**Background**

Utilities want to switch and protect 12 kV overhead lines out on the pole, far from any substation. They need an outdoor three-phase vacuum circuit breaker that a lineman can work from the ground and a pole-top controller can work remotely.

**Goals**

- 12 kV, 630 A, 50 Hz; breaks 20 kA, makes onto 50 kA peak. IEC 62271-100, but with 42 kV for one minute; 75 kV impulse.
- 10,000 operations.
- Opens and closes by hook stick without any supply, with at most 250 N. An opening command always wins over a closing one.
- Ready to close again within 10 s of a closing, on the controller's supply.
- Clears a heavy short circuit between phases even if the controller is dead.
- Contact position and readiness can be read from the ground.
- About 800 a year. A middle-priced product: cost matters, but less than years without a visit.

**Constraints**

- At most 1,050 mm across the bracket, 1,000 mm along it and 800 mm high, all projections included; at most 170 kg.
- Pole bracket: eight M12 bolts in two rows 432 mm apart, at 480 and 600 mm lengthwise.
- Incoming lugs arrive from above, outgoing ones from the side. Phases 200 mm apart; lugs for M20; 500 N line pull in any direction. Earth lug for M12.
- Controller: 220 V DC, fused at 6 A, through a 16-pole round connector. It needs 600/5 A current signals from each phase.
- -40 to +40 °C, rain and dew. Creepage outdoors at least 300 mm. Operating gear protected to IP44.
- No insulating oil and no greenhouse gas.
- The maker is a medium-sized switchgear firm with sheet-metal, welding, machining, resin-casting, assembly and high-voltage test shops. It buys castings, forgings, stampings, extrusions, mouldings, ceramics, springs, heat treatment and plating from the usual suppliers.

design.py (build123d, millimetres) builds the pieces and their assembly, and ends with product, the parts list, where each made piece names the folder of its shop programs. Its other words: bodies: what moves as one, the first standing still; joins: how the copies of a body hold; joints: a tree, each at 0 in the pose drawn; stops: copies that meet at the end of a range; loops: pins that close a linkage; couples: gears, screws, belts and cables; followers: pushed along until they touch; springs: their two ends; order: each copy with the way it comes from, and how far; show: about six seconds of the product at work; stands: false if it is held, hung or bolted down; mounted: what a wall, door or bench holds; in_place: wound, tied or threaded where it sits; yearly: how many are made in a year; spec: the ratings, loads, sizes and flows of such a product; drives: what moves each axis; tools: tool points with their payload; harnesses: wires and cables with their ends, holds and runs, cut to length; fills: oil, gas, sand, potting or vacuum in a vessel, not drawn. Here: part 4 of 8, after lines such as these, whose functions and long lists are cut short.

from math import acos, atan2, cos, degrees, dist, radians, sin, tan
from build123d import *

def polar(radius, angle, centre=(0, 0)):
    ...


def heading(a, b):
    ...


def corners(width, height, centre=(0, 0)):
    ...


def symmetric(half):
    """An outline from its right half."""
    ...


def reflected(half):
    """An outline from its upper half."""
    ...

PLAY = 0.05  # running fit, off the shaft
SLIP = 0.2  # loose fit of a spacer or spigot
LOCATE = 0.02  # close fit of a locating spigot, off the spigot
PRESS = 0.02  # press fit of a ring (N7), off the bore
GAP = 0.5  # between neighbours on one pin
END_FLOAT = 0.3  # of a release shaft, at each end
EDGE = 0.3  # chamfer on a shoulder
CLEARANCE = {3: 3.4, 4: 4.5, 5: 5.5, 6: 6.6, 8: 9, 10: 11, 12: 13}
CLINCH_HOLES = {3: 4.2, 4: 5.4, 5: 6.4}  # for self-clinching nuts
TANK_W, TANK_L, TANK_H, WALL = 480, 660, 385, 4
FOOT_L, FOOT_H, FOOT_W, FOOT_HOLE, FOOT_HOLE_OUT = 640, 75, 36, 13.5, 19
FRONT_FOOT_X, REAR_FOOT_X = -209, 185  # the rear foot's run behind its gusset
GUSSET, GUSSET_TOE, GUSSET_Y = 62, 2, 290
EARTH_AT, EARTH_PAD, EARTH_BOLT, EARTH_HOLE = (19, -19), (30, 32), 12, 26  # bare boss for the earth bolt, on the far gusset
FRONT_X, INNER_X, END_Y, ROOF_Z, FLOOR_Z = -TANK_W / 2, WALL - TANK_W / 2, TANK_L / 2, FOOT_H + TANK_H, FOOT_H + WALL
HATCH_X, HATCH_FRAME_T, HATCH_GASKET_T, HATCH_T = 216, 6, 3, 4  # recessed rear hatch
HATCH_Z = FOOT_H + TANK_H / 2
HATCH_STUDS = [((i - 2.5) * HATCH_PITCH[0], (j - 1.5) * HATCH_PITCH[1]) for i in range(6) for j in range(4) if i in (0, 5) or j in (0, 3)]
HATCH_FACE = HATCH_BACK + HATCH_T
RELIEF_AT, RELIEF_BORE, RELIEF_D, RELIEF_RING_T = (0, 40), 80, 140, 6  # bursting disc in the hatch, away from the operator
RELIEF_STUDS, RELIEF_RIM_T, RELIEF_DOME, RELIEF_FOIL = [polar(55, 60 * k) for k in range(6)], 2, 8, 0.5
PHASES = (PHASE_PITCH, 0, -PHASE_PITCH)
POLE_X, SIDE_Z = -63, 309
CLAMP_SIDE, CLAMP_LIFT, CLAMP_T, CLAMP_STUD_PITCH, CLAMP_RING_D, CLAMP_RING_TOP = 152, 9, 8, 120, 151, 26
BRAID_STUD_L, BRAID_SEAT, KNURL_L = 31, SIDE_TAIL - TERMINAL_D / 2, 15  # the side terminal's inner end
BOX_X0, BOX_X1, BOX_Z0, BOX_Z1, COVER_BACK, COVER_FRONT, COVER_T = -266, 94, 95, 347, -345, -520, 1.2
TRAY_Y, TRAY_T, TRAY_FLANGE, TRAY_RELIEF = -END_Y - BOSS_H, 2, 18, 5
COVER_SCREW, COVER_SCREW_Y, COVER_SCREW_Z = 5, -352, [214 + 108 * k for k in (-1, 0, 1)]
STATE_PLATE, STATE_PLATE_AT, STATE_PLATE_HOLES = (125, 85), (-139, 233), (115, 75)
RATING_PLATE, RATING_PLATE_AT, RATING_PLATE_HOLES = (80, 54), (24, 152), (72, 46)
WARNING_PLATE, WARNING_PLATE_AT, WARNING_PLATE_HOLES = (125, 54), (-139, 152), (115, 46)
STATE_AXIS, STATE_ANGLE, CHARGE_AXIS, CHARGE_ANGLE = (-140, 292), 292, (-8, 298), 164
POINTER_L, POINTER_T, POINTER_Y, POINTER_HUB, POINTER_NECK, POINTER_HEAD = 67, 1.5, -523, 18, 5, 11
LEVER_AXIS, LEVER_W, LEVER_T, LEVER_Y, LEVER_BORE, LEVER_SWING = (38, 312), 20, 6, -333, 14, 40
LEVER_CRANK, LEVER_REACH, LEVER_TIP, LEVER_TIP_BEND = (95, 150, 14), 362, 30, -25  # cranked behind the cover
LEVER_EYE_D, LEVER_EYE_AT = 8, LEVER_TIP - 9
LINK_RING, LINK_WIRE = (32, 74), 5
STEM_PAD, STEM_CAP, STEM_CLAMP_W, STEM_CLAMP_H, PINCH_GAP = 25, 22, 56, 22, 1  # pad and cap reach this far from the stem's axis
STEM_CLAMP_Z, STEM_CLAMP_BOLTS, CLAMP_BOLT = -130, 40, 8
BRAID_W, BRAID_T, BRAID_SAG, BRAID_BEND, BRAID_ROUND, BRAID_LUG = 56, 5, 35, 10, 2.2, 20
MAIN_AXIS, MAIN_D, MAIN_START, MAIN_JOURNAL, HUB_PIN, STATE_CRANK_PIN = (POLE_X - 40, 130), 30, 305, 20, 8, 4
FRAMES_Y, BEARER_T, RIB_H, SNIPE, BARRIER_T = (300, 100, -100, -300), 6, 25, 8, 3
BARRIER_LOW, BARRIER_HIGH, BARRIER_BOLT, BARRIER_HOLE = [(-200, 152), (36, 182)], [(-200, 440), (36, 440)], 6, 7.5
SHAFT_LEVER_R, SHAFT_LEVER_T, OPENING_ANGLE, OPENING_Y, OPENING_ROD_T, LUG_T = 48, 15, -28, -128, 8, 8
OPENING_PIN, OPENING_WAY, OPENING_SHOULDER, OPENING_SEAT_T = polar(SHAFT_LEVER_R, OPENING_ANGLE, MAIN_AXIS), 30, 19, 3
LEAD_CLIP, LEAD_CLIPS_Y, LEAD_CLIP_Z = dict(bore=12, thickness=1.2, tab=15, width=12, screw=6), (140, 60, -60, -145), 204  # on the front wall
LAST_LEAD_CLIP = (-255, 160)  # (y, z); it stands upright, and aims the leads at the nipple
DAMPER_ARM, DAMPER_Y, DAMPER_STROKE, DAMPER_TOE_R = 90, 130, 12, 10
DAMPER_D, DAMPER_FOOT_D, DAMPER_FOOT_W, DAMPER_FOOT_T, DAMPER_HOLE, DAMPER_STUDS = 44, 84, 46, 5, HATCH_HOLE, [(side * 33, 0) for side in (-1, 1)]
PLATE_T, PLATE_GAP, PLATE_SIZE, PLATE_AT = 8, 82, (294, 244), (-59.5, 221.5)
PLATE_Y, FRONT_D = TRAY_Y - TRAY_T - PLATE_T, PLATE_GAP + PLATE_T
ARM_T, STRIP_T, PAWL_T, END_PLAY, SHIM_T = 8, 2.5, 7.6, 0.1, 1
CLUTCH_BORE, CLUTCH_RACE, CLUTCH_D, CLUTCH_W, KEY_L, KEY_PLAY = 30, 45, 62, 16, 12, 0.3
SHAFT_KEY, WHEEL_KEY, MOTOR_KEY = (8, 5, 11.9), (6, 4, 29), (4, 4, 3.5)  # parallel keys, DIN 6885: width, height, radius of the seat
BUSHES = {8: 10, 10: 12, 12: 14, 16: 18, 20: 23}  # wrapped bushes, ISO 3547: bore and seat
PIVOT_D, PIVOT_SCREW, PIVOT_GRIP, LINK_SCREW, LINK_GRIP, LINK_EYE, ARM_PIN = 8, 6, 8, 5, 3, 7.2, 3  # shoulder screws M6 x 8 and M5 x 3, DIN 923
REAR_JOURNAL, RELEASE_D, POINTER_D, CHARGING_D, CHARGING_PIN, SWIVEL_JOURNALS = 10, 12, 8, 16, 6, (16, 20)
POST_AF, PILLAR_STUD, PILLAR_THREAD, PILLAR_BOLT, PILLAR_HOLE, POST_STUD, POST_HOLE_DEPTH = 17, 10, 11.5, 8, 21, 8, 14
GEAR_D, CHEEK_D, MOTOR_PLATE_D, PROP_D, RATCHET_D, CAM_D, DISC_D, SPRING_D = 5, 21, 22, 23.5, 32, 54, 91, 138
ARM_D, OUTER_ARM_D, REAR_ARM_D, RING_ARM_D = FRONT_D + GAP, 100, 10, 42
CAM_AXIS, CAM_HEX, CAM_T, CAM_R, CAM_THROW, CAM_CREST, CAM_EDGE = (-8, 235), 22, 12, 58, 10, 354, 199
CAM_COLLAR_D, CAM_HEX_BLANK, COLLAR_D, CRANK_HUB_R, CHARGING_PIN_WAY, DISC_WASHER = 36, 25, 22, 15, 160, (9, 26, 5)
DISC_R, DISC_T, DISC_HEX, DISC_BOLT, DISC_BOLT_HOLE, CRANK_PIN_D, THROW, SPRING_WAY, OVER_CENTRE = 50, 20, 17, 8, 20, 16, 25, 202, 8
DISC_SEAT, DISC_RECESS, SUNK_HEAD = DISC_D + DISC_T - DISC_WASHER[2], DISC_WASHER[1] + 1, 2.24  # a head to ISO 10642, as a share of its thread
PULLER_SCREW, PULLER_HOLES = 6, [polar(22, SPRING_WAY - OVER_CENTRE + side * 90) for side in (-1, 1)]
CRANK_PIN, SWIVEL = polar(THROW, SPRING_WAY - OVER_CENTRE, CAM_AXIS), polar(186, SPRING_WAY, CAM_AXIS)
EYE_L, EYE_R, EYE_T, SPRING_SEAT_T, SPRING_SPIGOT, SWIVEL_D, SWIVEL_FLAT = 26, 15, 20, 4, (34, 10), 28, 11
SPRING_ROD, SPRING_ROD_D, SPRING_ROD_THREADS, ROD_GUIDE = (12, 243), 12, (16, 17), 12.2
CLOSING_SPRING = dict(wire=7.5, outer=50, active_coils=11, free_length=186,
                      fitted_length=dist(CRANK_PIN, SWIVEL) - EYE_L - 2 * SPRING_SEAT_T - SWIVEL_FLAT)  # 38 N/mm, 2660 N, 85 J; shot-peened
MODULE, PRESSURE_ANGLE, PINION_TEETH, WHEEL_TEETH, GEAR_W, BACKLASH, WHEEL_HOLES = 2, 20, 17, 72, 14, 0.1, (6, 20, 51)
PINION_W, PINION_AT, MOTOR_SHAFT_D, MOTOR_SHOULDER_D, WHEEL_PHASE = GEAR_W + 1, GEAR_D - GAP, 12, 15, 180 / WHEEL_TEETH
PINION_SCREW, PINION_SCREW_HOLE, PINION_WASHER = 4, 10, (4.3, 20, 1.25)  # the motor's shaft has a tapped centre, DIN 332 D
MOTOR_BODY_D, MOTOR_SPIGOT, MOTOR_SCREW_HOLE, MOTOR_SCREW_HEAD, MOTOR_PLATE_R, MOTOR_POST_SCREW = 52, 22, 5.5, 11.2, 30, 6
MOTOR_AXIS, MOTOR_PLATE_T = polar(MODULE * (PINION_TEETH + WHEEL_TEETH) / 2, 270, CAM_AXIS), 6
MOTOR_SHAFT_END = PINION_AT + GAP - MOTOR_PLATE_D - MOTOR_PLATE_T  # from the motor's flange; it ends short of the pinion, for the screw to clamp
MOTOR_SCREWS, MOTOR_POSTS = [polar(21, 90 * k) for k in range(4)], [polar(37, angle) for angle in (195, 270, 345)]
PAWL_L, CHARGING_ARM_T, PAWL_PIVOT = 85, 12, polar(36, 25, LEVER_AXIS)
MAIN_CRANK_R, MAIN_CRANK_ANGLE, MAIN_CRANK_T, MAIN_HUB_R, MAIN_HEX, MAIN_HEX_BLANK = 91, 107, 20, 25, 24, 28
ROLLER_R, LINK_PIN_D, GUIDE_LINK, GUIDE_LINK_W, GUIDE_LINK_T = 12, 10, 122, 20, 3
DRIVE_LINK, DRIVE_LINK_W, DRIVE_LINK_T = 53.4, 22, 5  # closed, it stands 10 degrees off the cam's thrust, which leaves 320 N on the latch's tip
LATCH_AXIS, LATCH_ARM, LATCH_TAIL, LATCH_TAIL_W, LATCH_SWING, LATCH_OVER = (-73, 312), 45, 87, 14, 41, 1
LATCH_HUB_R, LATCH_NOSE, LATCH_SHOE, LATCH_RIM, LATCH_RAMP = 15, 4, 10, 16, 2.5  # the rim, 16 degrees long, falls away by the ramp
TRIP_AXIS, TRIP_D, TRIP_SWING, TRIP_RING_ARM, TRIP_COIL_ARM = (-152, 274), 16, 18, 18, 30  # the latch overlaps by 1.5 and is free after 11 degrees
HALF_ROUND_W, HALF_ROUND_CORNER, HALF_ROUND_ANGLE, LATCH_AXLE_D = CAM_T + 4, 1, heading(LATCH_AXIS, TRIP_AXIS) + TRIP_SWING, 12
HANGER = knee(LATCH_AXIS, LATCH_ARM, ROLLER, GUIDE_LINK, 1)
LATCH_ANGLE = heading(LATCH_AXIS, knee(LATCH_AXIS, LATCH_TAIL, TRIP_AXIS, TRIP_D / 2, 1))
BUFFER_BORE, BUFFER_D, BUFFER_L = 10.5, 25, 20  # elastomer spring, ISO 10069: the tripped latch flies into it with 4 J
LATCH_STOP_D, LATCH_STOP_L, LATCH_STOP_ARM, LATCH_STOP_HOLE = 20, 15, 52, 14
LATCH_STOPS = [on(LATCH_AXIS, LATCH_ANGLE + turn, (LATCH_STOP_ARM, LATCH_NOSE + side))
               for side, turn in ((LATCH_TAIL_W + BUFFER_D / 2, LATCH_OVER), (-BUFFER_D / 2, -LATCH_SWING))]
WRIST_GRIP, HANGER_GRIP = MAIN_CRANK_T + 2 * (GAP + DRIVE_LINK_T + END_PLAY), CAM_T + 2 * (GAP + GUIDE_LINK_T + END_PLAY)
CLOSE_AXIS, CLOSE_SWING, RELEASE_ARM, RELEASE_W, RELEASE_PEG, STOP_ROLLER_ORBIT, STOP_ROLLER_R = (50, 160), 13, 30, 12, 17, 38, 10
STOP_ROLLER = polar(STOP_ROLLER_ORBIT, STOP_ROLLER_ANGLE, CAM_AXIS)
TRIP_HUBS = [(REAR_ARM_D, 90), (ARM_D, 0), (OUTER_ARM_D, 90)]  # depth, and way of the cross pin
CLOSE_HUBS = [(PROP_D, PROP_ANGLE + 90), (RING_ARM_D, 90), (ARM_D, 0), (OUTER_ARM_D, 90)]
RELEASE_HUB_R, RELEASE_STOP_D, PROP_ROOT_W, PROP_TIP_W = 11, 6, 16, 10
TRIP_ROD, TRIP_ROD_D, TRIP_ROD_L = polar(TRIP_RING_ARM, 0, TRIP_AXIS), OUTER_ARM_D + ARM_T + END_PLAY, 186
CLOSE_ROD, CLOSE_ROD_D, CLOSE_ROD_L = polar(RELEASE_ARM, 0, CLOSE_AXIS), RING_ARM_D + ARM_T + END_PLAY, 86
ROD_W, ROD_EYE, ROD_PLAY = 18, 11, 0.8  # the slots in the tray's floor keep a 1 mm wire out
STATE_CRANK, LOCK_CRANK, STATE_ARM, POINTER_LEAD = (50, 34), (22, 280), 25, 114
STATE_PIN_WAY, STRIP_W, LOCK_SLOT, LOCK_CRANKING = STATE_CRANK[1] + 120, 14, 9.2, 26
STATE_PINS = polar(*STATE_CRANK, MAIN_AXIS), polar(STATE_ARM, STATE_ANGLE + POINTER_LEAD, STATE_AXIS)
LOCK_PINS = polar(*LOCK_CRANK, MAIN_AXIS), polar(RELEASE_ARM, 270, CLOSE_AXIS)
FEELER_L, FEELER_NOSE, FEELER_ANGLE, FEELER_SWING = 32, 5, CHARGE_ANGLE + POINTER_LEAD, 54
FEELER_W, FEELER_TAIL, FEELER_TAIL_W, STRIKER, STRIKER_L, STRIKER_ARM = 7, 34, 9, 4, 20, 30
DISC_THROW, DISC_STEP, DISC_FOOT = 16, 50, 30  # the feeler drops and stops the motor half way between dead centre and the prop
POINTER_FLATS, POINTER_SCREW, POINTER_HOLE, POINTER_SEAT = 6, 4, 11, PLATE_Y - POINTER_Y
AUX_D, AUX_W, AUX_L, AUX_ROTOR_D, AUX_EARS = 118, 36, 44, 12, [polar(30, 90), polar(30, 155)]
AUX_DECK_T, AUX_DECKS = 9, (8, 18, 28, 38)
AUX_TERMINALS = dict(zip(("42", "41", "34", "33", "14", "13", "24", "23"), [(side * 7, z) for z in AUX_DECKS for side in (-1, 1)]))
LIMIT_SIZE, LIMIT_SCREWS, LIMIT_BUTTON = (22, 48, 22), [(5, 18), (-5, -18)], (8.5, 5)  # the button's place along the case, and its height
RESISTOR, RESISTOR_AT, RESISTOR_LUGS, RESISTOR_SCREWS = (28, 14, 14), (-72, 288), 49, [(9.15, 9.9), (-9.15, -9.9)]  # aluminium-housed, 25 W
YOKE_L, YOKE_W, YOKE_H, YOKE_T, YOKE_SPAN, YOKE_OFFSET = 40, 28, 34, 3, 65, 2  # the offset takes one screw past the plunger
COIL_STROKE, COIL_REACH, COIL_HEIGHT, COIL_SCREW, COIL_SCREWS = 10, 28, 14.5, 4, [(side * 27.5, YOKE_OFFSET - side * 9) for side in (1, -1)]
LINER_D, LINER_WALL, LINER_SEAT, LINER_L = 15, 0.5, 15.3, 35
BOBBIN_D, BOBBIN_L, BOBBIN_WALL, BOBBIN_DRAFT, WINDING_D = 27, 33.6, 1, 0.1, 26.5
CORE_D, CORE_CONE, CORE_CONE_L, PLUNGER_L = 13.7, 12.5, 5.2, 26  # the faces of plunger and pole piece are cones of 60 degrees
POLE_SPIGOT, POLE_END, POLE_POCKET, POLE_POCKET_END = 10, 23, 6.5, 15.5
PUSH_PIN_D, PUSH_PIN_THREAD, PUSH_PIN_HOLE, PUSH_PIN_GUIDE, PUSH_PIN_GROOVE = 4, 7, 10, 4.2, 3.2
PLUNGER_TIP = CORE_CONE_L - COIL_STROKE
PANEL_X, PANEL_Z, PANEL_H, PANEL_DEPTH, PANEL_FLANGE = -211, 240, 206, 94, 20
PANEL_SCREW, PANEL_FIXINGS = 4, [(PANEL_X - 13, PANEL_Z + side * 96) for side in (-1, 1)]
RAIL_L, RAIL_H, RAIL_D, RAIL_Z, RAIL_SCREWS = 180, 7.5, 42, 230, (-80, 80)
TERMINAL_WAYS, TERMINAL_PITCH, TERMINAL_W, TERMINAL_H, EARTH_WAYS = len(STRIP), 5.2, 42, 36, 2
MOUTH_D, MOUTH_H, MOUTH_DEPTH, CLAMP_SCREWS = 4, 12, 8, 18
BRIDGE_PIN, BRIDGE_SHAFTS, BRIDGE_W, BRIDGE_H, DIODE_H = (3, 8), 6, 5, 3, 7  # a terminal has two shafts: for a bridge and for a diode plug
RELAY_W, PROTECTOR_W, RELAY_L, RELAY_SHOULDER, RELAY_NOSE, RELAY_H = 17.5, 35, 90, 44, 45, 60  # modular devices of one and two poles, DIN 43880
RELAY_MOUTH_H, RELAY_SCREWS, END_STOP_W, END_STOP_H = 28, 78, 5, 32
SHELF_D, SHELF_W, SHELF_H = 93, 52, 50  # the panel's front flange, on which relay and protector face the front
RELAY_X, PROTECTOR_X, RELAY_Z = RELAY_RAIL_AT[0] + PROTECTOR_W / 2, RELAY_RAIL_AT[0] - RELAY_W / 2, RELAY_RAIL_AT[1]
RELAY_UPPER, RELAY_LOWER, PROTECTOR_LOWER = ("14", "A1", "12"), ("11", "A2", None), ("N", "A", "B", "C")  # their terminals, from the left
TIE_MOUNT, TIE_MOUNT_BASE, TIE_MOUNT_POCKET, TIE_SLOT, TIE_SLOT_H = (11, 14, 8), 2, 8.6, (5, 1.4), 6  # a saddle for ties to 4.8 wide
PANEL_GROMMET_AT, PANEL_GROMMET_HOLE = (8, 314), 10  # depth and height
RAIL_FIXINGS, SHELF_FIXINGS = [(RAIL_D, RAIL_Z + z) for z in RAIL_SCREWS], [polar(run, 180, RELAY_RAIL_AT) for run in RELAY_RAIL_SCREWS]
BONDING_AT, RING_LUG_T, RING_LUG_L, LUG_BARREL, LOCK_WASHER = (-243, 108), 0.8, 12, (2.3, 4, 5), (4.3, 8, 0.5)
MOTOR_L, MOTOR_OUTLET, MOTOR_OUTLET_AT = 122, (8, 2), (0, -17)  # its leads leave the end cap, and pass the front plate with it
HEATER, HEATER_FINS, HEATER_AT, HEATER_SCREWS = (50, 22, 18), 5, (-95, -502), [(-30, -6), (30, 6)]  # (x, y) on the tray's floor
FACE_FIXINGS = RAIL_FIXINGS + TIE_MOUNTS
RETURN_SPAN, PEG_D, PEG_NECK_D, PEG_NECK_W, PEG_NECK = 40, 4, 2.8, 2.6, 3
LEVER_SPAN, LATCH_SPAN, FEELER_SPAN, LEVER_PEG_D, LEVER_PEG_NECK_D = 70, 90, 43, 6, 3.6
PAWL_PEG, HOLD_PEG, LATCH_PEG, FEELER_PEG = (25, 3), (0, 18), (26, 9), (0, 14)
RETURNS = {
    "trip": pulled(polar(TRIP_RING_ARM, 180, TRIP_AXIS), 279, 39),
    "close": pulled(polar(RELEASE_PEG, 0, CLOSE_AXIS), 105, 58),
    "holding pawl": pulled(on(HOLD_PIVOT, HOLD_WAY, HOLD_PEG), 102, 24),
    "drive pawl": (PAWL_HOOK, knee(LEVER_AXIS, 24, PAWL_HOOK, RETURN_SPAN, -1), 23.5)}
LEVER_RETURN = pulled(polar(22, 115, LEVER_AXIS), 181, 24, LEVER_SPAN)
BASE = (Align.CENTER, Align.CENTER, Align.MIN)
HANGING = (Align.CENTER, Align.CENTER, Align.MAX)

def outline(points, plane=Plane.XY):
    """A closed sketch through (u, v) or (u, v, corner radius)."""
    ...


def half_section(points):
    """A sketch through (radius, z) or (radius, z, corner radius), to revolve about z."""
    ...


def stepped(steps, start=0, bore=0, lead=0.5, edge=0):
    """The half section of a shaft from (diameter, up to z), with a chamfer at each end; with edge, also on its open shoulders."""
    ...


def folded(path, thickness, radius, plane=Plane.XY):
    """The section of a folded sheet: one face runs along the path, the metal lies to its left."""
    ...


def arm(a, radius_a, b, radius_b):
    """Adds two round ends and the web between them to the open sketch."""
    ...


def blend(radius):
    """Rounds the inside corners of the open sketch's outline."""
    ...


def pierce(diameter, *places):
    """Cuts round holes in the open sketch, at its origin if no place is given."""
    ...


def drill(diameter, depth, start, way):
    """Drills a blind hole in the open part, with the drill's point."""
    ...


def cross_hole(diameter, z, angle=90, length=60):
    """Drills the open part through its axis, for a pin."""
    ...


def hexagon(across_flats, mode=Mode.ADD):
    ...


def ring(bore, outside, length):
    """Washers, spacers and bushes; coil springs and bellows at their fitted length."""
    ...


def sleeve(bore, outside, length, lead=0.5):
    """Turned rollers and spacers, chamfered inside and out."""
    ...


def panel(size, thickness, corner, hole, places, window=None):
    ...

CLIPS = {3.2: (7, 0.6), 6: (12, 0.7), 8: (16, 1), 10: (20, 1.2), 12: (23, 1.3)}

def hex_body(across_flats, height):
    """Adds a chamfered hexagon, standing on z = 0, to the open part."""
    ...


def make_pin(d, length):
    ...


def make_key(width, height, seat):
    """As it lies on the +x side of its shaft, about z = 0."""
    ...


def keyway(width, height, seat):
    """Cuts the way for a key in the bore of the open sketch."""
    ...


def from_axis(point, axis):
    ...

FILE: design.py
def make_charging_arm():
    pivot, pawl_peg, lever_peg = [from_axis(spot, LEVER_AXIS) for spot in (PAWL_PIVOT, RETURNS["drive pawl"][1], LEVER_RETURN[0])]
    with BuildPart() as lever:
        with BuildSketch():
            Circle(CRANK_HUB_R)
            arm((0, 0), 12, pivot, 8)
            arm((0, 0), 8, pawl_peg, 5.5)
            arm((0, 0), 8, lever_peg, 6.5)
            blend(3)
            pierce(CHARGING_D)
            pierce(PIVOT_SCREW, pivot)
            pierce(PEG_D, pawl_peg)
            pierce(LEVER_PEG_D, lever_peg)
        extrude(amount=CHARGING_ARM_T)
        cross_hole(CHARGING_PIN, CHARGING_ARM_T / 2, CHARGING_PIN_WAY)
    return lever.part


def gear_teeth(teeth):
    """Adds an involute wheel, with a tooth on the x axis, to the open sketch."""
    pitch, pressure = MODULE * teeth / 2, radians(PRESSURE_ANGLE)
    base, tip, root = pitch * cos(pressure), pitch + MODULE, pitch - 1.25 * MODULE

    def half_width(radius):
        roll = acos(min(1, base / radius))
        return 90 / teeth + degrees(tan(pressure) - pressure - tan(roll) + roll - BACKLASH / (2 * pitch))

    flank = (max(base, root), pitch, tip)
    with BuildLine() as rim:
        for k in range(teeth):
            middle = 360 * k / teeth
            for side in (-1, 1):
                ThreePointArc(*[polar(radius, middle + side * half_width(radius)) for radius in flank])
                if root < base:
                    Line(*[polar(radius, middle + side * half_width(base)) for radius in (root, base)])
            RadiusArc(polar(tip, middle - half_width(tip)), polar(tip, middle + half_width(tip)), -tip)
            RadiusArc(polar(root, middle + half_width(root)), polar(root, middle + 360 / teeth - half_width(root)), -root)
    make_face(rim.edges())


def make_gear_wheel():
    with BuildPart() as wheel:
        with BuildSketch():
            gear_teeth(WHEEL_TEETH)
            count, diameter, radius = WHEEL_HOLES
            pierce(diameter, *[polar(radius, 360 * k / count) for k in range(count)])
            keyway(*WHEEL_KEY)
        extrude(amount=GEAR_W)
        with Locations((0, 0, GEAR_W)):
            CounterSinkHole((CLUTCH_D - PRESS) / 2, CLUTCH_D / 2 + 0.5, counter_sink_angle=90)
    return wheel.part


def make_pinion():
    """It is pushed on by hand and screwed against the shaft's shoulder, so that no press loads the gear motor's bearings."""
    with BuildPart() as pinion:
        with BuildSketch():
            gear_teeth(PINION_TEETH)
            pierce(MOTOR_SHAFT_D)
            keyway(*MOTOR_KEY)
        extrude(amount=PINION_W)
    return pinion.part


def make_motor_plate():
    with BuildPart() as plate:
        with BuildSketch():
            Circle(MOTOR_PLATE_R)
            for post in MOTOR_POSTS:
                arm((0, 0), 16, post, 10)
            blend(4)
            pierce(MOTOR_SPIGOT + SLIP)
            pierce(CLEARANCE[MOTOR_POST_SCREW], *MOTOR_POSTS)
        extrude(amount=MOTOR_PLATE_T)
        with Locations(Plane.YX), Locations(MOTOR_SCREWS):
            CounterSinkHole(MOTOR_SCREW_HOLE / 2, MOTOR_SCREW_HEAD / 2, counter_sink_angle=90)
    return plate.part


def make_motor():
    """The flange's face is z = 0."""
    with BuildPart() as motor:
        revolve(stepped([(MOTOR_SPIGOT, 0), (MOTOR_BODY_D, 58), (50, MOTOR_L)], -3, lead=1))
        with Locations((*MOTOR_OUTLET_AT, MOTOR_L)):
            Cylinder(MOTOR_OUTLET[0] / 2, MOTOR_OUTLET[1], align=BASE)
        with Locations((0, 0, -3)):
            Cylinder(MOTOR_SHOULDER_D / 2 + PLAY, 23, align=BASE, mode=Mode.SUBTRACT)
        with Locations(MOTOR_SCREWS):
            Cylinder(2.5, 10, align=BASE, mode=Mode.SUBTRACT)
    return motor.part


def make_motor_shaft():
    shoulder = MOTOR_SHAFT_END + PINION_W - GAP
    with BuildPart() as shaft:
        revolve(stepped([(MOTOR_SHAFT_D - LOCATE, shoulder), (MOTOR_SHOULDER_D, 20)], MOTOR_SHAFT_END))
        add(Pos(0, 0, shoulder - PINION_W / 2) * make_key(*MOTOR_KEY), mode=Mode.SUBTRACT)
        drill(PINION_SCREW, PINION_SCREW_HOLE, (0, 0, MOTOR_SHAFT_END), (0, 0, 1))
    return shaft.part


def make_crank_disc():
    """The feeler drops off its step once the crank is past dead centre; an eccentric rise lifts it again without a blow."""
    crest, flank = SPRING_WAY - OVER_CENTRE, DISC_R - DISC_THROW
    centre, edge = polar(DISC_THROW, crest), polar(DISC_R, DISC_STEP)
    foot = polar(flank, DISC_FOOT, centre)
    with BuildPart() as disc:
        with BuildSketch():
            with BuildLine():
                ThreePointArc(polar(DISC_R, crest), (0, -DISC_R), edge)
                Line(edge, foot)
                ThreePointArc(foot, polar(flank, 90, centre), polar(DISC_R, crest))
            make_face()
            fillet(vertices().sort_by_distance((*edge, 0))[0], 2)
            blend(6)
            pierce(CRANK_PIN_D, from_axis(CRANK_PIN, CAM_AXIS))
            pierce(PULLER_SCREW, *PULLER_HOLES)
            hexagon(DISC_HEX, Mode.SUBTRACT)
        extrude(amount=DISC_T)
        with Locations((0, 0, DISC_T)):
            Hole(DISC_RECESS / 2, DISC_WASHER[2])
    return disc.part


def make_disc_washer():
    """Thick enough to bridge the hexagon; it lies flush in the disc, under the passing spring."""
    bore, outside, thickness = DISC_WASHER
    with BuildPart() as washer:
        revolve(stepped([(outside, thickness)]))
        with Locations((0, 0, thickness)):
            CounterSinkHole(bore / 2, SUNK_HEAD * DISC_BOLT / 2, counter_sink_angle=90)
    return washer.part


def make_crank_pin():
    clip, journal = SPRING_D + EYE_T / 2 + END_PLAY, CRANK_PIN_D - PLAY
    with BuildPart() as pin:
        revolve(stepped([(journal, DISC_D + DISC_T), (COLLAR_D, SPRING_D - EYE_T / 2 - END_PLAY), (journal, clip), (12, clip + CLIPS[12][1] + PLAY),
                         (journal, clip + 5)], DISC_D + 1, edge=EDGE))
    return pin.part


def make_spring_eye():
    """Tapped M12 for the spring rod."""
    with BuildPart() as eye:
        with BuildSketch():
            add(outline(reflected([(EYE_L, EYE_R, 1), (-EYE_R, EYE_R, EYE_R - 1)])))
            pierce(BUSHES[CRANK_PIN_D])
        extrude(amount=EYE_T / 2, both=True)
        with Locations(Plane.YZ):
            Cylinder(SPRING_ROD_D / 2, EYE_L, align=BASE, mode=Mode.SUBTRACT)
    return eye.part


def make_spring_rod():
    """M12 at both ends."""
    return make_pin(SPRING_ROD_D, SPRING_ROD[1] - SPRING_ROD[0])


def make_spring_seat():
    with BuildPart() as seat:
        revolve(stepped([(CLOSING_SPRING["outer"], SPRING_SEAT_T), (SPRING_SPIGOT[0], SPRING_SEAT_T + SPRING_SPIGOT[1])], bore=ROD_GUIDE, edge=EDGE))
    return seat.part


SWIVEL_FLAT_ENDS = SPRING_D - CLOSING_SPRING["outer"] / 2 - 1, SPRING_D + 18


def swivel_section():
    rear, front = SWIVEL_JOURNALS
    return stepped([(rear - PLAY, GAP), (front - PLAY, FRONT_D + END_PLAY), (SWIVEL_D, SWIVEL_FLAT_ENDS[1])], GAP - PLATE_T, lead=1, edge=EDGE)


def make_swivel():
    """Turns in both plates; the spring rod slides through its head, and the spring's seat bears on the flat."""
    start, end = SWIVEL_FLAT_ENDS
    with BuildPart() as swivel:
        revolve(swivel_section())
        with Locations((-SWIVEL_FLAT, 0, start)):
            Box(SWIVEL_D, SWIVEL_D, end - start, align=(Align.MAX, Align.CENTER, Align.MIN), mode=Mode.SUBTRACT)
        cross_hole(ROD_GUIDE, SPRING_D, 0)
    return swivel.part


# Linkage and releases


def link(length, width, hole, thickness):
    with BuildPart() as part:
        with BuildSketch():
            arm((0, 0), width / 2, (length, 0), width / 2)
            pierce(hole, (0, 0), (length, 0))
        extrude(amount=thickness)
    return part.part


def make_main_crank():
    with BuildPart() as crank:
        with BuildSketch():
            arm((0, 0), MAIN_HUB_R, (MAIN_CRANK_R, 0), ROLLER_R)
            hexagon(MAIN_HEX, Mode.SUBTRACT)
            pierce(LINK_PIN_D, (MAIN_CRANK_R, 0))
        extrude(amount=MAIN_CRANK_T - 2 * END_PLAY)
    return crank.part


def make_drive_link():
    return link(DRIVE_LINK, DRIVE_LINK_W, LINK_PIN_D, DRIVE_LINK_T)


def make_guide_link():
    return link(GUIDE_LINK, GUIDE_LINK_W, LINK_PIN_D, GUIDE_LINK_T)


def make_state_link():
    return link(dist(*STATE_PINS), STRIP_W, LINK_EYE, STRIP_T)


def make_roller():
    return sleeve(BUSHES[LINK_PIN_D], 2 * ROLLER_R, CAM_T)


def clipped_pin(grip):
    groove = CLIPS[8][1] + PLAY
    with BuildPart() as pin:
        revolve(stepped([(LINK_PIN_D - PLAY, -grip / 2 - groove), (8, -grip / 2), (LINK_PIN_D - PLAY, grip / 2), (8, grip / 2 + groove),
                         (LINK_PIN_D - PLAY, grip / 2 + 3)], -grip / 2 - 3))
    return pin.part


def make_link_pin():
    return clipped_pin(WRIST_GRIP)


def make_hanger_pin():
    return clipped_pin(HANGER_GRIP)


def make_trip_latch():
    """The working face lies on the x axis. Coming back, the rim behind it eases the half-round shaft aside, which then snaps over the tip."""
    hanger, back = polar(LATCH_ARM, heading(LATCH_AXIS, HANGER) - LATCH_ANGLE), LATCH_NOSE + LATCH_TAIL_W
    tip, heel, shoe = (LATCH_TAIL, 0), polar(LATCH_TAIL - LATCH_RAMP, LATCH_RIM), LATCH_TAIL - 2 * LATCH_SHOE
    with BuildPart() as latch:
        with BuildSketch():
            with BuildLine():
                TangentArc(tip, heel, tangent=(0, 1))
                Polyline(heel, (shoe, back), (LATCH_HUB_R, back), (0, LATCH_TAIL_W), (0, -LATCH_NOSE), (LATCH_STOP_ARM - LATCH_SHOE, LATCH_NOSE),
                         (shoe, LATCH_NOSE), (LATCH_TAIL - LATCH_SHOE, 0), tip)
            make_face()
            fillet(vertices().sort_by_distance((*heel, 0))[0], 2)
            arm((0, 0), LATCH_HUB_R, hanger, 10)
            blend(5.5)
            pierce(LATCH_AXLE_D)
            pierce(LINK_PIN_D, hanger)
            pierce(LEVER_PEG_D, LATCH_PEG)
        extrude(amount=CAM_T)
    return latch.part


def make_latch_axle():
    clip, seat, end = CAM_D + CAM_T + END_PLAY, LATCH_AXLE_D - PLAY, REAR_JOURNAL - PLAY
    with BuildPart() as axle:
        revolve(stepped([(end, 0), (16, CAM_D - END_PLAY), (seat, clip), (10, clip + CLIPS[10][1] + PLAY), (seat, PLATE_GAP - END_PLAY), (end, FRONT_D)],
                        GAP - PLATE_T, edge=EDGE))
    return axle.part

def make_latch_stop():
    """Tapped M8 in its foot, z = 0; a clip keeps the buffer on its stem."""
    stem, clip = BUFFER_BORE - PLAY, LATCH_STOP_L + BUFFER_L
    with BuildPart() as post:
        revolve(stepped([(LATCH_STOP_D, LATCH_STOP_L), (stem, clip), (8, clip + CLIPS[8][1] + PLAY), (stem, clip + 3)], edge=EDGE))
        drill(PILLAR_BOLT, LATCH_STOP_HOLE, (0, 0, 0), (0, 0, 1))
    return post.part


def release_shaft_section(arm_depth):
    """Its thick middle starts in front of the arm at this depth."""
    return stepped([(REAR_JOURNAL - PLAY, END_FLOAT), (RELEASE_D - PLAY, arm_depth + ARM_T), (TRIP_D, PLATE_GAP - END_FLOAT),
                    (RELEASE_D - PLAY, OUTER_ARM_D + ARM_T + 2)], GAP - PLATE_T, edge=EDGE)


def make_trip_shaft():
    """Cut to half its section where the latch passes."""
    with BuildPart() as shaft:
        revolve(release_shaft_section(REAR_ARM_D))
        with BuildSketch(Plane.XZ.rotated((0, 0, HALF_ROUND_ANGLE))):
            with Locations((0, CAM_D + CAM_T / 2)):
                RectangleRounded(TRIP_D, HALF_ROUND_W, HALF_ROUND_CORNER, align=(Align.MAX, Align.CENTER))
        extrude(amount=TRIP_D, both=True, mode=Mode.SUBTRACT)
        for depth, angle in TRIP_HUBS:
            cross_hole(ARM_PIN, depth + ARM_T / 2, angle)
    return shaft.part


def make_closing_shaft():
    with BuildPart() as shaft:
        revolve(release_shaft_section(RING_ARM_D))
        for depth, angle in CLOSE_HUBS:
            cross_hole(ARM_PIN, depth + ARM_T / 2, angle)
    return shaft.part


def make_closing_prop():
    """Its end is an arc about the shaft, so that the roller's load does not turn it."""
    reach = dist(CLOSE_AXIS, STOP_ROLLER) - STOP_ROLLER_R
    with BuildPart() as prop:
        with BuildSketch():
            add(outline(reflected([(0, PROP_ROOT_W / 2), (reach + 1, PROP_TIP_W / 2)])))
            Circle(reach, mode=Mode.INTERSECT)
            Circle(RELEASE_HUB_R)
            blend(5.5)
            pierce(RELEASE_D)
        extrude(amount=ARM_T)
        cross_hole(ARM_PIN, ARM_T / 2)
    return prop.part


def release_lever(back, reach, screw, peg=None):
    with BuildPart() as lever:
        with BuildSketch():
            arm((-back, 0), RELEASE_W / 2, (reach, 0), RELEASE_W / 2)
            Circle(RELEASE_HUB_R)
            blend(3)
            pierce(RELEASE_D)
            pierce(LINK_SCREW, (screw, 0))
            if peg:
                pierce(PEG_D, (peg, 0))
        extrude(amount=ARM_T)
        cross_hole(ARM_PIN, ARM_T / 2)
    return lever.part


def make_release_arm():
    return release_lever(0, RELEASE_ARM, RELEASE_ARM, RELEASE_PEG)


def make_trip_lever():
    return release_lever(TRIP_COIL_ARM, TRIP_COIL_ARM, TRIP_RING_ARM, -TRIP_RING_ARM)


def make_trip_rocker():
    return release_lever(TRIP_COIL_ARM, TRIP_RING_ARM, TRIP_RING_ARM)


def pull_rod(length):
    with BuildPart() as rod:
        with BuildSketch():
            arm((0, 0), ROD_W / 2, (length, 0), ROD_W / 2)
            pierce(LINK_EYE)
            pierce(ROD_EYE, (length, 0))
        extrude(amount=STRIP_T)
    return rod.part


def make_trip_rod():
    return pull_rod(TRIP_ROD_L)


def make_closing_rod():
    return pull_rod(CLOSE_ROD_L)


def make_state_crank():
    """Works the position pointer and the interlock bar."""
    pins = [polar(*STATE_CRANK), polar(*LOCK_CRANK)]
    with BuildPart() as crank:
        with BuildSketch():
            Circle(CRANK_HUB_R)
            for pin in pins:
                arm((0, 0), 9, pin, RELEASE_W / 2)
            blend(4)
            pierce(MAIN_JOURNAL)
            pierce(LINK_SCREW, *pins)
        extrude(amount=ARM_T)
        cross_hole(STATE_CRANK_PIN, ARM_T / 2, STATE_PIN_WAY)
    return crank.part


def make_interlock_bar():
    """With the breaker closed, the end of its slot stands against the closing shaft's arm."""
    end = from_axis(*LOCK_PINS[::-1])
    bend, slot = (end[0] - LOCK_CRANKING, 0), (end[0] + LOCK_SLOT / 2 - SLIP, end[1])
    with BuildPart() as bar:
        with BuildSketch():
            arm((0, 0), STRIP_W / 2, bend, RELEASE_W / 2)
            arm(bend, RELEASE_W / 2, end, RELEASE_W / 2)
            with Locations(slot):
                SlotCenterToCenter(LOCK_SLOT, STRIP_W + 1)
                SlotCenterToCenter(LOCK_SLOT, LINK_EYE, mode=Mode.SUBTRACT)
            pierce(LINK_EYE)
        extrude(amount=STRIP_T)
    return bar.part


POINTER_END, AUX_FLAT = POINTER_SEAT + POINTER_T - END_PLAY, AUX_D - 2


def pointer_shaft_section():
    clip = PLATE_GAP - END_PLAY
    return stepped([(POINTER_D - PLAY, clip - CLIPS[6][1] - PLAY), (6, clip), (POINTER_D - PLAY, POINTER_END)], clip - 3, lead=EDGE)


def make_pointer_shaft():
    """One flat for the auxiliary switch, two for the pointer; tapped M4."""
    with BuildPart() as shaft:
        revolve(pointer_shaft_section())
        with Locations([(0, side * (POINTER_FLATS / 2 + 1), start) for side, start in ((1, AUX_FLAT), (-1, POINTER_SEAT))]):
            Box(POINTER_D, 2, POINTER_END, align=BASE, mode=Mode.SUBTRACT)
        drill(POINTER_SCREW, POINTER_HOLE, (0, 0, POINTER_END), (0, 0, -1))
        cross_hole(ARM_PIN, ARM_D + ARM_T / 2, POINTER_LEAD + 90)
    return shaft.part


def make_state_arm():
    with BuildPart() as lever:
        with BuildSketch():
            arm((0, 0), POINTER_HUB / 2, (STATE_ARM, 0), RELEASE_W / 2)
            pierce(POINTER_D)
            pierce(LINK_SCREW, (STATE_ARM, 0))
        extrude(amount=ARM_T)
        cross_hole(ARM_PIN, ARM_T / 2)
    return lever.part


def make_feeler():
    """The nose rides on the crank disc; the upright tail is tapped M4 for the screw that presses the limit switch."""
    nose = polar(FEELER_L, FEELER_ANGLE)
    with BuildPart() as feeler:
        with BuildSketch():
            Circle(POINTER_HUB / 2)
            arm((0, 0), FEELER_W / 2, nose, FEELER_W / 2)
            with Locations(nose):
                Circle(FEELER_NOSE)
            arm((0, 0), FEELER_TAIL_W / 2, (0, FEELER_TAIL), FEELER_TAIL_W / 2)
            blend(2)
            pierce(POINTER_D)
            pierce(PEG_D, FEELER_PEG)
        extrude(amount=ARM_T)
        cross_hole(ARM_PIN, ARM_T / 2, FEELER_ANGLE + 90)
        with Locations((0, STRIKER_ARM)):
            cross_hole(STRIKER, ARM_T / 2, 0)
    return feeler.part


# Release solenoids; the round pieces lie along z as they sit in the yoke


def make_coil_yoke():
    """The feet stand on z = 0, on the steel plate that closes the magnetic circuit; the plunger pushes along +x."""
    leg, top = YOKE_L / 2 - YOKE_T, YOKE_H - YOKE_T
    with BuildPart() as yoke:
        extrude(folded(symmetric([(-YOKE_SPAN / 2, 0), (-leg, 0), (-leg, top)]), YOKE_T, YOKE_T, Plane.XZ.offset(-YOKE_OFFSET)), YOKE_W / 2, both=True)
        with Locations(COIL_SCREWS):
            Hole(CLEARANCE[COIL_SCREW] / 2)
        with Locations(Plane.YZ), Locations((0, COIL_HEIGHT)):
            Cylinder(POLE_SPIGOT / 2, YOKE_L, align=BASE, mode=Mode.SUBTRACT)
            Cylinder(LINER_SEAT / 2, YOKE_L, align=HANGING, mode=Mode.SUBTRACT)
    return yoke.part


def winding_room(diameter):
    """The half section between the bobbin's cheeks, out to this diameter."""
    barrel, half = LINER_SEAT / 2 + BOBBIN_WALL + BOBBIN_DRAFT, BOBBIN_L / 2 - BOBBIN_WALL
    return [(diameter / 2, -half), (barrel, BOBBIN_DRAFT - half, 0.5), (barrel, half - BOBBIN_DRAFT, 0.5), (diameter / 2, half)]


def make_coil_bobbin():
    mouth, rim, end = LINER_SEAT / 2 + 2 * BOBBIN_DRAFT, BOBBIN_D / 2, BOBBIN_L / 2
    with BuildPart() as bobbin:
        revolve(half_section([(LINER_SEAT / 2, 0), (mouth, -end), (rim, BOBBIN_DRAFT - end), *winding_room(BOBBIN_D), (rim, end - BOBBIN_DRAFT),
                              (mouth, end)]))
    return bobbin.part


def make_coil_winding():
    with BuildPart() as winding:
        revolve(half_section(winding_room(WINDING_D)))
    return winding.part


def make_coil_liner():
    """Brass tube that the plunger runs in."""
    return ring(LINER_D - 2 * LINER_WALL, LINER_D, LINER_L)


def make_pole_piece():
    """Its collar bears inside the yoke, and takes the plunger's blow; a clip holds it outside."""
    collar, wall, clip, spigot = LINER_L - YOKE_L / 2, YOKE_L / 2 - YOKE_T, YOKE_L / 2, POLE_SPIGOT - PLAY
    with BuildPart() as pole:
        revolve(stepped([(CORE_D, collar), (LINER_D, wall), (spigot, clip), (8, clip + CLIPS[8][1] + PLAY), (spigot, POLE_END)], bore=PUSH_PIN_GUIDE,
                        lead=EDGE))
        drill(POLE_POCKET, POLE_POCKET_END, (0, 0, 0), (0, 0, 1))
        Cone(CORE_CONE / 2, POLE_POCKET / 2, CORE_CONE_L, align=BASE, mode=Mode.SUBTRACT)
    return pole.part


def make_plunger():
    """Tapped M4 for the push pin."""
    shoulder, tail = PLUNGER_TIP - CORE_CONE_L, PLUNGER_TIP - PLUNGER_L
    with BuildPart() as plunger:
        revolve(half_section([(0, tail), (CORE_D / 2 - 0.5, tail), (CORE_D / 2, tail + 0.5), (CORE_D / 2, shoulder), (CORE_CONE / 2 - END_PLAY, shoulder),
                              (POLE_POCKET / 2 - END_PLAY, PLUNGER_TIP), (0, PLUNGER_TIP)]))
        drill(PUSH_PIN_D, PUSH_PIN_HOLE, (0, 0, PLUNGER_TIP), (0, 0, -1))
    return plunger.part


def make_push_pin():
    """Non-magnetic; the clip in its groove rests on the pole piece."""
    groove = POLE_END + CLIPS[PUSH_PIN_GROOVE][1] + PLAY
    with BuildPart() as pin:
        revolve(stepped([(PUSH_PIN_D, POLE_END), (PUSH_PIN_GROOVE, groove), (PUSH_PIN_D, COIL_REACH)], PLUNGER_TIP - PUSH_PIN_THREAD))
    return pin.part


# Terminal panel and bought electrical units


def make_terminal_panel():
    """Its face is z = 0, x is the depth in the mechanism; the rear flange is screwed to the tray, the front one carries the relay's rail."""
    back, shelf = -PLATE_T, RELAY_Z - PANEL_Z
    with BuildPart() as plate:
        extrude(folded([(back, PANEL_FLANGE), (back, -TRAY_T), (SHELF_D, -TRAY_T), (SHELF_D, SHELF_W)], TRAY_T, TRAY_T, Plane.XZ), PANEL_H / 2, both=True)
        with BuildSketch(), Locations((back, 0)):
            Rectangle(PANEL_DEPTH, PANEL_H, align=(Align.MIN, Align.CENTER))
            fillet(vertices().group_by(Axis.X)[-1], 5)
            with Locations((0, shelf)):
                Rectangle(SHELF_D - back, SHELF_H, align=(Align.MIN, Align.CENTER))
        extrude(amount=SHELF_W, both=True, mode=Mode.INTERSECT)
        with Locations(Plane.YZ.offset(SHELF_D)), Locations([(shelf, PANEL_X - x) for x, z in SHELF_FIXINGS]):
            Hole(CLINCH_HOLES[PANEL_SCREW] / 2, TRAY_T)
        with Locations((0, -PANEL_Z)):
            with Locations(FACE_FIXINGS):
                Hole(CLINCH_HOLES[PANEL_SCREW] / 2)
            with Locations(PANEL_GROMMET_AT):
                Hole(PANEL_GROMMET_HOLE / 2)
        with Locations(Plane.YZ), Locations([(z - PANEL_Z, PANEL_X - x) for x, z in PANEL_FIXINGS]):
            Hole(CLEARANCE[PANEL_SCREW] / 2)
    return plate.part


def make_panel_grommet():
    with BuildPart() as grommet:
        revolve(stepped([(PANEL_GROMMET_HOLE + 0.4, 0), (PANEL_GROMMET_HOLE + 3, 1.5)], -2 * TRAY_T, bore=7))
    return grommet.part


def make_tie_mount():
    """The loom runs along x; the tie passes under it, over the screw's head."""
    length, width, height = TIE_MOUNT
    with BuildPart() as mount:
        Box(length, width, height, align=BASE)
        chamfer(edges().filter_by(Axis.X).group_by(Axis.Z)[-1], 0.5)
        with Locations((0, 0, TIE_SLOT_H)):
            Box(TIE_SLOT[0], width, TIE_SLOT[1], mode=Mode.SUBTRACT)
        with Locations((0, 0, height)):
            CounterBoreHole(CLEARANCE[PANEL_SCREW] / 2, TIE_MOUNT_POCKET / 2, height - TIE_MOUNT_BASE)
    return mount.part


def make_heater():
    """A finned body on a foot; the leads leave along -x."""
    length, width, height = HEATER
    with BuildPart() as heater:
        add(panel((length + 20, width), 2, 2, CLEARANCE[PANEL_SCREW], HEATER_SCREWS))
        Box(length, width, height / 2, align=BASE)
        with GridLocations(0, (width - 2) / (HEATER_FINS - 1), 1, HEATER_FINS):
            Box(length, 2, height, align=BASE)
    return heater.part


def make_aux_switch():
    """Four decks, each with two push-in terminals toward +y."""
    with BuildPart() as case:
        with BuildSketch():
            for ear in AUX_EARS:
                arm((0, 0), 14, ear, 6)
            pierce(CLEARANCE[4], *AUX_EARS)
        extrude(amount=2)
        with BuildSketch():
            RectangleRounded(AUX_W - 2, AUX_W - 2, 3)
        extrude(amount=AUX_L)
        with BuildSketch(*[Plane.XY.offset(z) for z in AUX_DECKS]):
            RectangleRounded(AUX_W, AUX_W, 4)
        extrude(amount=AUX_DECK_T / 2, both=True)
        Hole(AUX_ROTOR_D / 2 + PLAY)
        with Locations(Plane.XZ.offset(-AUX_W / 2)), Locations(*AUX_TERMINALS.values()):
            Cylinder(MOUTH_D / 2, MOUTH_DEPTH, align=BASE, mode=Mode.SUBTRACT)
    return case.part


def make_aux_rotor():
    with BuildPart() as rotor:
        add(ring(POINTER_D, AUX_ROTOR_D, AUX_L))
        with Locations((0, POINTER_FLATS / 2 + PLAY + 1)):
            Box(POINTER_FLATS, 2, AUX_L, align=BASE)
    return rotor.part


def make_standoff():
    """M4, male and female."""
    with BuildPart() as standoff:
        hex_body(7, AUX_D - FRONT_D)
        Cylinder(2, 7, align=HANGING)
        drill(4, 10, (0, 0, AUX_D - FRONT_D), (0, 0, -1))
    return standoff.part


def make_limit_switch():
    """The button stands out along -x."""
    width, length, height = LIMIT_SIZE
    with BuildPart() as case:
        with BuildSketch():
            RectangleRounded(width, length, 3)
            pierce(3.2, *LIMIT_SCREWS)
        extrude(amount=height)
        with Locations((-width / 2, *LIMIT_BUTTON)):
            Box(10, 3.1, 4.1, mode=Mode.SUBTRACT)
    return case.part


def make_limit_button():
    with BuildPart() as button:
        Box(5, 3, 4, align=(Align.MIN, Align.CENTER, Align.CENTER))
    return button.part


def make_brake_resistor():
    """A finned housing with two ears, and a lug at each end."""
    length, width, height = RESISTOR
    with BuildPart() as resistor:
        with BuildSketch():
            with Locations(RESISTOR_SCREWS):
                RectangleRounded(8, 8, 1)
            pierce(3.2, *RESISTOR_SCREWS)
        extrude(amount=2)
        Box(length, width, height, align=BASE)
        with Locations((0, 0, height)), GridLocations(0, width / 4, 1, 3):
            Box(length, 1, 1, align=HANGING, mode=Mode.SUBTRACT)
        with Locations(Plane.YZ), Locations((0, height / 2)):
            Cylinder(1, RESISTOR_LUGS)
    return resistor.part


def make_rail(length, screws):
    """Hat rail 35 x 7.5, IEC 60715, along y."""
    with BuildPart() as rail:
        extrude(folded([(-17.5, 6.5), (-13.5, 6.5), (-13.5, 0), (13.5, 0), (13.5, 6.5), (17.5, 6.5)], 1, 0.8, Plane.XZ), length / 2, both=True)
        with Locations([(0, y) for y in screws]):
            Hole(5.3 / 2)
    return rail.part


def rail_unit(length, back, ways=0, screw=None, mouth_h=None):
    """A block whose foot hooks behind the lips of the 35 mm rail, with a mouth and a screw at each side of a way; the lips' front face is z = 0."""
    side = back[0][0]
    with BuildPart() as unit:
        extrude(outline(symmetric([(17.6, 0), (17.6, -1.1), (16.3, -1.1), (16.3, -3), (side, -3), *back]), Plane.XZ), length / 2, both=True)
        for y in [length * ((k + 0.5) / ways - 0.5) for k in range(ways)]:
            with Locations([(x, y, z) for x, z in symmetric([screw])]):
                Hole(MOUTH_D / 2, MOUTH_DEPTH)
            with Locations(Plane.YZ.offset(side), Plane.YZ.offset(-side)), Locations((y, mouth_h)):
                Cylinder(MOUTH_D / 2, 2 * MOUTH_DEPTH, mode=Mode.SUBTRACT)
    return unit.part


def terminal_block(length, height, ways=0):
    return rail_unit(length, [(TERMINAL_W / 2, height - 14), (14, height - 10), (14, height)], ways, (CLAMP_SCREWS / 2, height), MOUTH_H)


def modular_device(length, ways):
    back = [(RELAY_L / 2, RELAY_SHOULDER, 2), (RELAY_NOSE / 2, RELAY_SHOULDER), (RELAY_NOSE / 2, RELAY_H, 1)]
    return rail_unit(length, back, ways, (RELAY_SCREWS / 2, RELAY_SHOULDER), RELAY_MOUTH_H)


def make_terminal():
    with BuildPart() as terminal:
        add(terminal_block(TERMINAL_PITCH, TERMINAL_H, 1))
        with Locations((0, 0, TERMINAL_H)), GridLocations(BRIDGE_SHAFTS, 0, 2, 1):
            Hole(BRIDGE_PIN[0] / 2, BRIDGE_PIN[1] + 1)
    return terminal.part


def make_bridge(poles, height=BRIDGE_H):
    """The origin is at the root of its first pin."""
    with BuildPart() as bridge:
        with Locations((0, (poles - 1) * TERMINAL_PITCH / 2)):
            Box(BRIDGE_W, poles * TERMINAL_PITCH - GAP, height, align=BASE)
            with GridLocations(0, TERMINAL_PITCH, 1, poles):
                Cylinder(BRIDGE_PIN[0] / 2, BRIDGE_PIN[1], align=HANGING)
    return bridge.part


def make_diode_plug():
    return make_bridge(2, DIODE_H)


def make_relay():
    return modular_device(RELAY_W, len(RELAY_UPPER))


def make_ct_protector():
    return modular_device(PROTECTOR_W, len(PROTECTOR_LOWER))


def make_end_stop():
    return terminal_block(END_STOP_W, END_STOP_H)


def make_ring_lug():
    """DIN 46234; the barrel points along +x."""
    with BuildPart() as lug:
        with BuildSketch():
            arm((0, 0), 4, (8, 0), 1.5)
            pierce(4.3)
        extrude(amount=RING_LUG_T)
        add(Pos(RING_LUG_L - LUG_BARREL[2], 0, LUG_BARREL[1] / 2) * Rot(0, 90, 0) * ring(*LUG_BARREL))
    return lug.part


# Places


def facing(point, y, angle=0):
    """On a plane across the shafts: the piece's x and y lie along x and z, its z points to the front."""
    return Pos(point[0], y, point[1]) * Rot(90, 0, 0) * Rot(0, 0, angle)


def on_front(y, z, out=0):
    return Pos(FRONT_X - out, y, z) * Rot(0, 0, -90) * Rot(90, 0, 0)


def on_hatch(point, out):
    return Pos(HATCH_X + out, point[0], HATCH_Z + point[1]) * Rot(0, 0, 90) * Rot(90, 0, 0)


def up(z):
    return Pos(0, 0, z)


FLIP = Rot(180, 0, 0)
TOPS = [Pos(POLE_X, y, ROOF_Z) for y in PHASES]
SIDES = [on_front(y, SIDE_Z) for y in PHASES]
RELIEF = on_hatch(RELIEF_AT, HATCH_FACE)
HATCH_NUTS = [on_hatch(place, HATCH_FACE) for place in HATCH_STUDS] + [RELIEF * Pos(*place, RELIEF_RIM_T + RELIEF_RING_T) for place in RELIEF_STUDS]
TOP_STUDS, FRONT_STUDS = [[axis * Pos(*corner) for axis in row for corner in corners(CLAMP_STUD_PITCH, CLAMP_STUD_PITCH)] for row in (TOPS, SIDES)]
CLAMP_NUTS = [place * up(CLAMP_LIFT + CLAMP_T) for place in TOP_STUDS + FRONT_STUDS]
DAMPER = Pos(MAIN_AXIS[0] + DAMPER_ARM, DAMPER_Y, FLOOR_Z)
DAMPER_NUTS = [DAMPER * Pos(*place, DAMPER_FOOT_T) for place in DAMPER_STUDS]
COVER_SCREWS = [Pos(x, COVER_SCREW_Y, z) * Rot(0, turn, 0) for x, turn in ((BOX_X0, -90), (BOX_X1, 90)) for z in COVER_SCREW_Z]
RIVETS = corners(*STATE_PLATE_HOLES, STATE_PLATE_AT) + corners(*RATING_PLATE_HOLES, RATING_PLATE_AT) + corners(*WARNING_PLATE_HOLES, WARNING_PLATE_AT)
EARTH = facing((FRONT_FOOT_X + WALL + EARTH_AT[0], FOOT_H + EARTH_AT[1]), GUSSET_Y + WALL / 2) * FLIP
LEVER_BEND = facing(LEVER_AXIS, LEVER_Y) * Pos(LEVER_REACH, LEVER_CRANK[2]) * Rot(0, -LEVER_TIP_BEND, 0)
LEVER_EYE = LEVER_BEND * Pos(LEVER_EYE_AT, (LINK_WIRE - LEVER_EYE_D) / 2 + 0.35, LEVER_T / 2) * Rot(-90, 0, 0)


def at(point, depth, angle=0):
    """In the mechanism."""
    return facing(point, PLATE_Y - depth, angle)


def between(a, b, depth):
    return at(a, depth, heading(a, b))


def along(distance):
    """Lays a round piece along the x axis of the place before it, starting at this distance."""
    return Pos(distance, 0) * Rot(0, 90, 0)


def xyz(point, depth):
    return [point[0], PLATE_Y - depth, point[1]]


def inward(point, y, out=0):
    """On the face of a bearer or rib that looks to the middle of the tank."""
    return facing(point, y) * Rot(0, 180 * (y < 0), 0) * up(BEARER_T / 2 + out)


def on_panel(depth, z, out=0):
    return on_front(PLATE_Y - depth, z, FRONT_X - PANEL_X + out)


def on_relay_rail(x):
    return at((x, RELAY_Z), SHELF_D + RAIL_H, 90)


def way_z(number):
    """The height of a terminal; the lowest is way 0."""
    return RAIL_Z + (number - (TERMINAL_WAYS - 1) / 2) * TERMINAL_PITCH


def pinned(point, depth, angle, length):
    """A cross pin through the hub of an arm."""
    return at(point, depth + ARM_T / 2, angle) * along(-length / 2)


BARRIER_BOLTS = [inward(point, y, BARRIER_T) for y in FRAMES_Y for point in BARRIER_LOW + BARRIER_HIGH]
LEAD_CLIPS = [*[on_front(y, LEAD_CLIP_Z - LEAD_CLIP["tab"], -WALL) * Rot(0, 180, 0) for y in LEAD_CLIPS_Y],
              on_front(*LAST_LEAD_CLIP, -WALL) * Rot(0, 180, -90) * Pos(0, -LEAD_CLIP["tab"])]
OPENING = facing(OPENING_PIN, OPENING_Y, OPENING_WAY)

CLOSING = between(CRANK_PIN, SWIVEL, SPRING_D)
STEM_BOLTS = [top * Pos(0, side * STEM_CLAMP_BOLTS / 2, STEM_CLAMP_Z) for top in TOPS for side in (-1, 1)]
STEM_HEADS = [place * Rot(0, -90, 0) * up(STEM_PAD + BRAID_T) for place in STEM_BOLTS]
PINCH_HEADS = [place * along(STEM_CAP) for place in STEM_BOLTS]
SIDE_STUDS = [side * up(BRAID_SEAT - BRAID_T) * FLIP for side in SIDES]
STOP_POSTS = [at(point, PLATE_GAP) * FLIP for point in LATCH_STOPS]
STRIKER_AXIS = at(polar(STRIKER_ARM, 90, CHARGE_AXIS), ARM_D + ARM_T / 2, 180)
